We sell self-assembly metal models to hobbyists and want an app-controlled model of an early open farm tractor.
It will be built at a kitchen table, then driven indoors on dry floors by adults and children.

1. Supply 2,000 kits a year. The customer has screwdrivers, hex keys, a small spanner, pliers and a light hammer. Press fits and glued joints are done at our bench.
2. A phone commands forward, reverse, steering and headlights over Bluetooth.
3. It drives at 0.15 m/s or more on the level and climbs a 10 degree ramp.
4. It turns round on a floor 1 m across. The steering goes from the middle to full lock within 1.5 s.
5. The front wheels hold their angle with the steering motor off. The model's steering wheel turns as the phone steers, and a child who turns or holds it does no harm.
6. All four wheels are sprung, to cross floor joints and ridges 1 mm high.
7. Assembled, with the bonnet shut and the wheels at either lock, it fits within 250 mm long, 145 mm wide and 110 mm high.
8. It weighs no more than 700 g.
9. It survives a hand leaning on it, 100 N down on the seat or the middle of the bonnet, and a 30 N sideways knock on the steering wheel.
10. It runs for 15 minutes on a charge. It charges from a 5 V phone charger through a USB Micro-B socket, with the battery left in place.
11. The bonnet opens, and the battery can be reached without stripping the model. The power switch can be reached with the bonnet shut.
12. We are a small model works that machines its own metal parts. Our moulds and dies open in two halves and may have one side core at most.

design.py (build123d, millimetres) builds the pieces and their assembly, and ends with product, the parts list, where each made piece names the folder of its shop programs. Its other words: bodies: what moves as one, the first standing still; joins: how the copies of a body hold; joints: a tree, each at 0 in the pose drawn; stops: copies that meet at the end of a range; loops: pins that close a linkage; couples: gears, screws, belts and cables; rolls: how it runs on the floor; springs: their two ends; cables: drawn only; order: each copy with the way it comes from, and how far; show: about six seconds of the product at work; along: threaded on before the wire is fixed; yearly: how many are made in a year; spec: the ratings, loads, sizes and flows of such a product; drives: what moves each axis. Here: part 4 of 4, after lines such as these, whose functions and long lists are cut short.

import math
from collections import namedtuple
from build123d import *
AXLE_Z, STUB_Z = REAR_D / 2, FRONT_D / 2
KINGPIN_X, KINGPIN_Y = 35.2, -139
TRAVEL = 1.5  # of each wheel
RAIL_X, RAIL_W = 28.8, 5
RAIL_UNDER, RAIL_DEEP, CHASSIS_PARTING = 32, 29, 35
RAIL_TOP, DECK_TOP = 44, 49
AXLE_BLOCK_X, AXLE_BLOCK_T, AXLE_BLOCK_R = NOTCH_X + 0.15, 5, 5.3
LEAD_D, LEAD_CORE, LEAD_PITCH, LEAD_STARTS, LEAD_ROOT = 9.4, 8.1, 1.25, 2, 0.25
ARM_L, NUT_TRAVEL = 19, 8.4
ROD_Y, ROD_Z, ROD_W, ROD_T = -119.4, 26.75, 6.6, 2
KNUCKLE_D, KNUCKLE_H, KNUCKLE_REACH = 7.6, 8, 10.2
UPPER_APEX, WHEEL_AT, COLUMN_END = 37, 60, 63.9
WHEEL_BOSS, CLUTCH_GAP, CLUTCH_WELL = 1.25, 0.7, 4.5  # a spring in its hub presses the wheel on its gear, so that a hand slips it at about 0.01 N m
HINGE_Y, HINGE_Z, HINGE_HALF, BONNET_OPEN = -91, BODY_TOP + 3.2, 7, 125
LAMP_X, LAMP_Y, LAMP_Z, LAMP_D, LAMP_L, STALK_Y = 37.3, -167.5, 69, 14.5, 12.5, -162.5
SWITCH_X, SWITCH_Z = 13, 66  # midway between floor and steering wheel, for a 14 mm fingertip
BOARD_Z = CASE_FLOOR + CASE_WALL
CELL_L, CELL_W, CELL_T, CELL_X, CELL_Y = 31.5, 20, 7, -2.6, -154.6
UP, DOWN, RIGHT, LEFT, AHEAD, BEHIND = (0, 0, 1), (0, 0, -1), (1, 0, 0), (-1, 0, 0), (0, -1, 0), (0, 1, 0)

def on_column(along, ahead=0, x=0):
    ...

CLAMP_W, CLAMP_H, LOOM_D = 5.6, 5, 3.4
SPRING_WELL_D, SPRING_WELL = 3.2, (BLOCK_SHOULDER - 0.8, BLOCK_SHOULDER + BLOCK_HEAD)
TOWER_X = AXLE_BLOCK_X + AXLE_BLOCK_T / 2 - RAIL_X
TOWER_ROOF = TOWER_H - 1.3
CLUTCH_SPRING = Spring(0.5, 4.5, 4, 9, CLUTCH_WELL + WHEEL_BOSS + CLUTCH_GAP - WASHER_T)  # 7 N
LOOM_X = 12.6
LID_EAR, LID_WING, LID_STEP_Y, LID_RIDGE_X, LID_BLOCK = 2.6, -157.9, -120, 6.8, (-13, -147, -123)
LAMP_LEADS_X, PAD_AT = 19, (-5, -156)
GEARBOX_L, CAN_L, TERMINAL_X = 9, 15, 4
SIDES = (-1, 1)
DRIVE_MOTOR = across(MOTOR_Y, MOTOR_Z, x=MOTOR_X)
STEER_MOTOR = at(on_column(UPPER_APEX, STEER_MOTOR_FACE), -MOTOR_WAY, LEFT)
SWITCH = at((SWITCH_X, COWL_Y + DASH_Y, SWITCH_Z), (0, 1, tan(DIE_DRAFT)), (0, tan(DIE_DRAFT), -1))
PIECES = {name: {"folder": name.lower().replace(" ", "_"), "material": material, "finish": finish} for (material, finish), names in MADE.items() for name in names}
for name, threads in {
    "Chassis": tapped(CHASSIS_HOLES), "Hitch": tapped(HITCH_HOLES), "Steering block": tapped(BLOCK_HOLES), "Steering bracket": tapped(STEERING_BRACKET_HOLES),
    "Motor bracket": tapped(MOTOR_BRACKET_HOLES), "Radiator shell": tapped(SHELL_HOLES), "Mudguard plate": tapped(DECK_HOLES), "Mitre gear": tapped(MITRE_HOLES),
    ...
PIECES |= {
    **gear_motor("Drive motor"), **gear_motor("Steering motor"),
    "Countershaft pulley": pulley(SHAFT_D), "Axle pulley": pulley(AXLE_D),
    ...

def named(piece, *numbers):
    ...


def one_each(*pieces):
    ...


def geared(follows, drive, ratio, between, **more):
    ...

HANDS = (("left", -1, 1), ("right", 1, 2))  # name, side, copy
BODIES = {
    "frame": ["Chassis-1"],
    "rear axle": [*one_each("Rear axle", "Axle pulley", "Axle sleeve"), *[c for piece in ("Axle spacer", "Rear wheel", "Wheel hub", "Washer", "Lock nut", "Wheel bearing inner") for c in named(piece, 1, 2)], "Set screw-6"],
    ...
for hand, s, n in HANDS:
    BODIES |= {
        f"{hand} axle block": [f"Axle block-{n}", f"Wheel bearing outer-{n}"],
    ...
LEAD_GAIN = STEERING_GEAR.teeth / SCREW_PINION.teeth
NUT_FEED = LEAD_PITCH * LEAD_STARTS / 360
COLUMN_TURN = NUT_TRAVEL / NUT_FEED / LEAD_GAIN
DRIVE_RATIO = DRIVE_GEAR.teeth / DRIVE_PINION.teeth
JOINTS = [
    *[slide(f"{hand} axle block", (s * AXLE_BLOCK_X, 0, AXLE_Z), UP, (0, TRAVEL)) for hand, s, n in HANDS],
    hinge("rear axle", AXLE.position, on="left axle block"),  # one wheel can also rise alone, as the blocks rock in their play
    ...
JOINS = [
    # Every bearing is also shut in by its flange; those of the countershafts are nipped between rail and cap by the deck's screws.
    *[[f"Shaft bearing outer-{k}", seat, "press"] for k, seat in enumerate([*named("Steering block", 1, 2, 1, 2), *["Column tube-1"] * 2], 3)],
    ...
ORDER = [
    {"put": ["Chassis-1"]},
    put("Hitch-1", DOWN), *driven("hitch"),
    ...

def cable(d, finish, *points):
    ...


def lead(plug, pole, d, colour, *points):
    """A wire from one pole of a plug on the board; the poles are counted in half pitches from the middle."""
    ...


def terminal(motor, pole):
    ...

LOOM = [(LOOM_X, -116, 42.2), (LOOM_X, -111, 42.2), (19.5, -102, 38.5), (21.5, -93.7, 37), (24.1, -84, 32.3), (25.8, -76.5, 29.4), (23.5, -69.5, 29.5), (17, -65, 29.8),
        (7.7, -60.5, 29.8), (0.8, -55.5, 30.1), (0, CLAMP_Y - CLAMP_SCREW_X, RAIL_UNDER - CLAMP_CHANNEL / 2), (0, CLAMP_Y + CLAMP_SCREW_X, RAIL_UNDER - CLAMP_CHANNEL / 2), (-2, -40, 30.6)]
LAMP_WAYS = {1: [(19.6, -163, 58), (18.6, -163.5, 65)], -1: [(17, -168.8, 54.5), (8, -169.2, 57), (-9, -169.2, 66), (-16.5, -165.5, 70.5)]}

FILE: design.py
# Supply: two 3.7 V 400 mAh cells in parallel on plug "cells", behind a 1.1 A resettable fuse; 0.9 A at most. 5 V 0.2 A from the USB socket charges them through an MCP73831.
# The toggle switch on plug "switch" lies in the plus lead and cuts both drives and the radio; there is no other stop button.
# Switched 3.7 V, which a 5.1 V 3 W zener clamps when the tractor is pushed by hand: a DRV8847 has a bridge of 1 A for each motor, pulsed to a mean of 3 V.
# It limits the drive motor on plug "drive" to 0.6 A, of which 0.52 A flow at 3.7 V; a 0.25 A resettable fuse in that lead trips on a lasting stall.
# It limits the steering motor on plug "steering" to 0.24 A, which is 22 N at the lead nut's stops.
# The Bluetooth module reads both sense resistors: it cuts a stalled motor within a second, and times the steering back to the middle from a stop.
# A MOSFET with a resistor feeds the two LEDs on plug "lamps", 20 mA. 3.0 V, 20 mA from a regulator: the Bluetooth module. No encoders or brakes.
CABLES = [
    cable(LOOM_D - 0.1, "black rubber", *LOOM),
    *[lead("drive", pole, 1, colour, (9.4, -119.3 - 0.6 * pole, 55), (10.5 + 0.6 * pole, -120.5, 45), Vector(LOOM[0]) + (0.6 * pole, 0, 0)) for pole, colour in ((-1, "black"), (1, "red"))],
    cable(1, "red plastic", Vector(LOOM[-1]) + (-0.7, 0, 0), (-4.5, -37.3, 31), (-9, -38.5, 32), (-13.5, -41.5, 35.5), (-15.5, -44.6, 40.5), terminal(DRIVE_MOTOR, 1)),
    cable(1, "black plastic", Vector(LOOM[-1]) + (0.4, 0, 0.7), (-3.5, -38.8, 34), (-9, -41, 36.5), (-16, -47, 38), (-16.5, -52.5, 41), terminal(DRIVE_MOTOR, -1)),
    *[lead("steering", pole, 1, colour, (7.5, -125.7 - 0.6 * pole, 54), (9 + 0.6 * pole, -123, 48), (LOOM_X + 0.6 * pole, -116, 46), (LOOM_X + 0.6 * pole, -110.5, 46), (16 + 0.6 * pole, -109.5, 41),
           (17.8 + 0.8 * pole, -111.3 + 0.4 * pole, 36), (21, -114 + 0.8 * pole, 34), (24 - 0.3 * pole, -112 + pole, 36.5), (24, -108.5 + pole, 41), (21, -103 + 0.7 * pole, 49.5), (11.5, -97 + 0.7 * pole, 56),
           (8.3, -95 + 0.7 * pole, 69), (4 - 2 * pole, -98, 78.3), (-3.5 * pole, -103.5, 80.6), (-TERMINAL_X * pole, -108.5, 79.8), terminal(STEER_MOTOR, pole)) for pole, colour in ((-1, "red"), (1, "white"))],
    *[lead("switch", pole, 1, "red", (5.5, -133 - 0.7 * pole, 55), (6 - 0.6 * pole, -127, 49.5), (LOOM_X - 1 - 0.6 * pole, -117.5, 48.6), (LOOM_X - 0.6 * pole, -111, 48.6), (15 - 0.6 * pole, -104, 52),
           (15 - 0.6 * pole, -98, SWITCH_Z - 2.5 - pole), (SWITCH * Pos(-1.27 + 1.27 * pole, 0, -13.2)).position) for pole in SIDES],
    *[lead("cells", pole, 0.9, colour, (6.5 - k, -141.2 - pole, 55), (10.5, -140.8 - pole, 50 - 3.5 * k), (15, -145.5 - pole, 51 - CELL_T * k), (CELL_X + CELL_L / 2, CELL_Y + 3 - 2 * pole, BOARD_Z + (1.5 - k) * CELL_T))
      for k in range(2) for pole, colour in ((-1, "red"), (1, "black"))],
    *[lead("lamps", pole - 2 * s, 0.8, colour, (11, -151.5 + s - 0.5 * pole, 55.6), (14.8, -153.5 + s - 0.5 * pole, 54.6), (17.3 - 0.15 * s, -154.8 + 0.3 * s, 52.3 + 0.45 * pole),
           (LAMP_LEADS_X + 0.45 * s, LID_WING - 0.2, 52.3 + 0.45 * pole), (20 + 0.45 * s, -161.5, 52.8 + 0.45 * pole), *[(x, y + 0.45 * pole, z) for x, y, z in LAMP_WAYS[s]],
           (s * 21.3, STALK_Y, LAMP_Z + 0.4 * pole), (s * 23, STALK_Y, LAMP_Z + 0.4 * pole), (s * 33.5, STALK_Y, LAMP_Z + 0.4 * pole), (s * LAMP_X, STALK_Y + 2.5, LAMP_Z + 1.27 * pole))
      for s in SIDES for pole, colour in ((-1, "red"), (1, "yellow"))],
]

product = {
    "name": "App-controlled metal model tractor",
    "yearly": 2000,
    "pieces": PIECES,
    "bodies": BODIES,
    "joins": JOINS,
    "joints": JOINTS,
    "stops": [
        {"joint": "bonnet", "at": 0, "between": ["Bonnet-1", "Radiator shell-1"]}, {"joint": "bonnet", "at": BONNET_OPEN, "between": ["Bonnet-1", "Cowl-1"]},
        *[{"joint": f"{hand} axle block", "at": end, "between": [f"Axle block-{n}", other]} for hand, s, n in HANDS for end, other in ((0, "Chassis-1"), (TRAVEL, f"Spring housing-{n}"))],
        *[{"joint": f"{hand} kingpin", "at": end, "between": [own, f"{hand.title()} kingpin bracket-1"]} for hand, s, n in HANDS for end, own in ((0, f"{hand.title()} knuckle-1"), (TRAVEL, f"Kingpin clip-{n}"))],
        *[{"joint": "steering column", "at": s * COLUMN_TURN, "between": ["Lead nut-1", "Chassis-1"]} for s in SIDES],
    ],
    "loops": [
        {"between": ["right axle block", "rear axle"], "at": [AXLE_BLOCK_X, 0, AXLE_Z], "axis": list(RIGHT)},
        *[{"between": ["tie rod", f"{hand} knuckle"], "at": [s * KINGPIN_X, KINGPIN_Y + ARM_L, ROD_Z + ROD_T / 2], "axis": list(UP)} for hand, s, n in HANDS],
    ],
    "couples": [
        {"follows": "second countershaft", "drive": "rear axle", "between": one_each("Countershaft pulley", "Axle pulley"), "belt": "Belt-1"},
        geared("first countershaft", "second countershaft", -DRIVE_RATIO, one_each("Drive pinion", "Drive gear")),
        geared("drive motor", "first countershaft", -1, one_each("Motor gear", "First gear")),
        geared("steering motor", "steering column", -1, named("Mitre gear", 4, 3)),
        geared("cross shaft", "steering column", -1, named("Mitre gear", 1, 2)),
        geared("lead screw", "cross shaft", -LEAD_GAIN, one_each("Screw pinion", "Steering gear")),
        geared("lead nut", "lead screw", -NUT_FEED, one_each("Lead nut", "Lead screw"), starts=LEAD_STARTS),
    ],
    "drives": [
        {"joint": "rear axle", "by": one_each("Drive motor", "Drive motor shaft"), "rated": 0.05, "peak": 0.16, "speed": 310},
        {"joint": "steering column", "by": one_each("Steering motor", "Steering motor shaft"), "rated": 0.03, "peak": 0.04, "speed": 450},
    ],
    "rolls": {"along": list(AHEAD), "wheels": [["rear axle", "Rear wheel-1", "Rear wheel-2"], *[[f"{hand} front wheel", f"Front wheel-{n}"] for hand, s, n in HANDS]], "driven_by": "rear axle"},
    "springs": [
        *[{"copy": f"Front spring-{n}", "from": [f"{hand} knuckle", [s * KINGPIN_X, KINGPIN_Y, STUB_Z + KNUCKLE_H / 2]], "to": ["frame", [s * KINGPIN_X, KINGPIN_Y, CHASSIS_PARTING]]} for hand, s, n in HANDS],
        *[{"copy": f"Rear spring-{n}", "from": [f"{hand} axle block", [s * (RAIL_X + TOWER_X), 0, AXLE_Z + SPRING_WELL[0]]], "to": ["frame", [s * (RAIL_X + TOWER_X), 0, RAIL_TOP + TOWER_ROOF]]} for hand, s, n in HANDS],
        {"copy": "Clutch spring-1", "from": ["steering wheel", list(on_column(WHEEL_AT - CLUTCH_WELL))], "to": ["steering column", list(on_column(WHEEL_AT - CLUTCH_WELL + CLUTCH_SPRING.fitted))]},
    ],
    "cables": CABLES,
    "order": ORDER,
    "show": [
        {"move": {"switch": -24}, "light": True, "seconds": 0.3},
        {"move": {"rear axle": 300}, "seconds": 1},
        {"move": {"steering column": COLUMN_TURN}, "seconds": 1.5},
        {"move": {"steering column": 0}, "seconds": 1.5},
        {"move": {"rear axle": 0, "bonnet": BONNET_OPEN}, "seconds": 1},
        {"move": {"bonnet": 0}, "seconds": 0.6},
    ],
    "spec": {"size": [220, 125, 100], "grams": 625, "volts": 3.7, "run_hours": 0.25,
             # a hand that leans on the model, and a knock on its steering wheel
             "loads": [{"on": "Seat-1", "newtons": 100, "way": list(DOWN)}, {"on": "Bonnet-1", "newtons": 100, "way": list(DOWN)}, {"on": "Steering wheel-1", "newtons": 30, "way": list(RIGHT)}]},
}
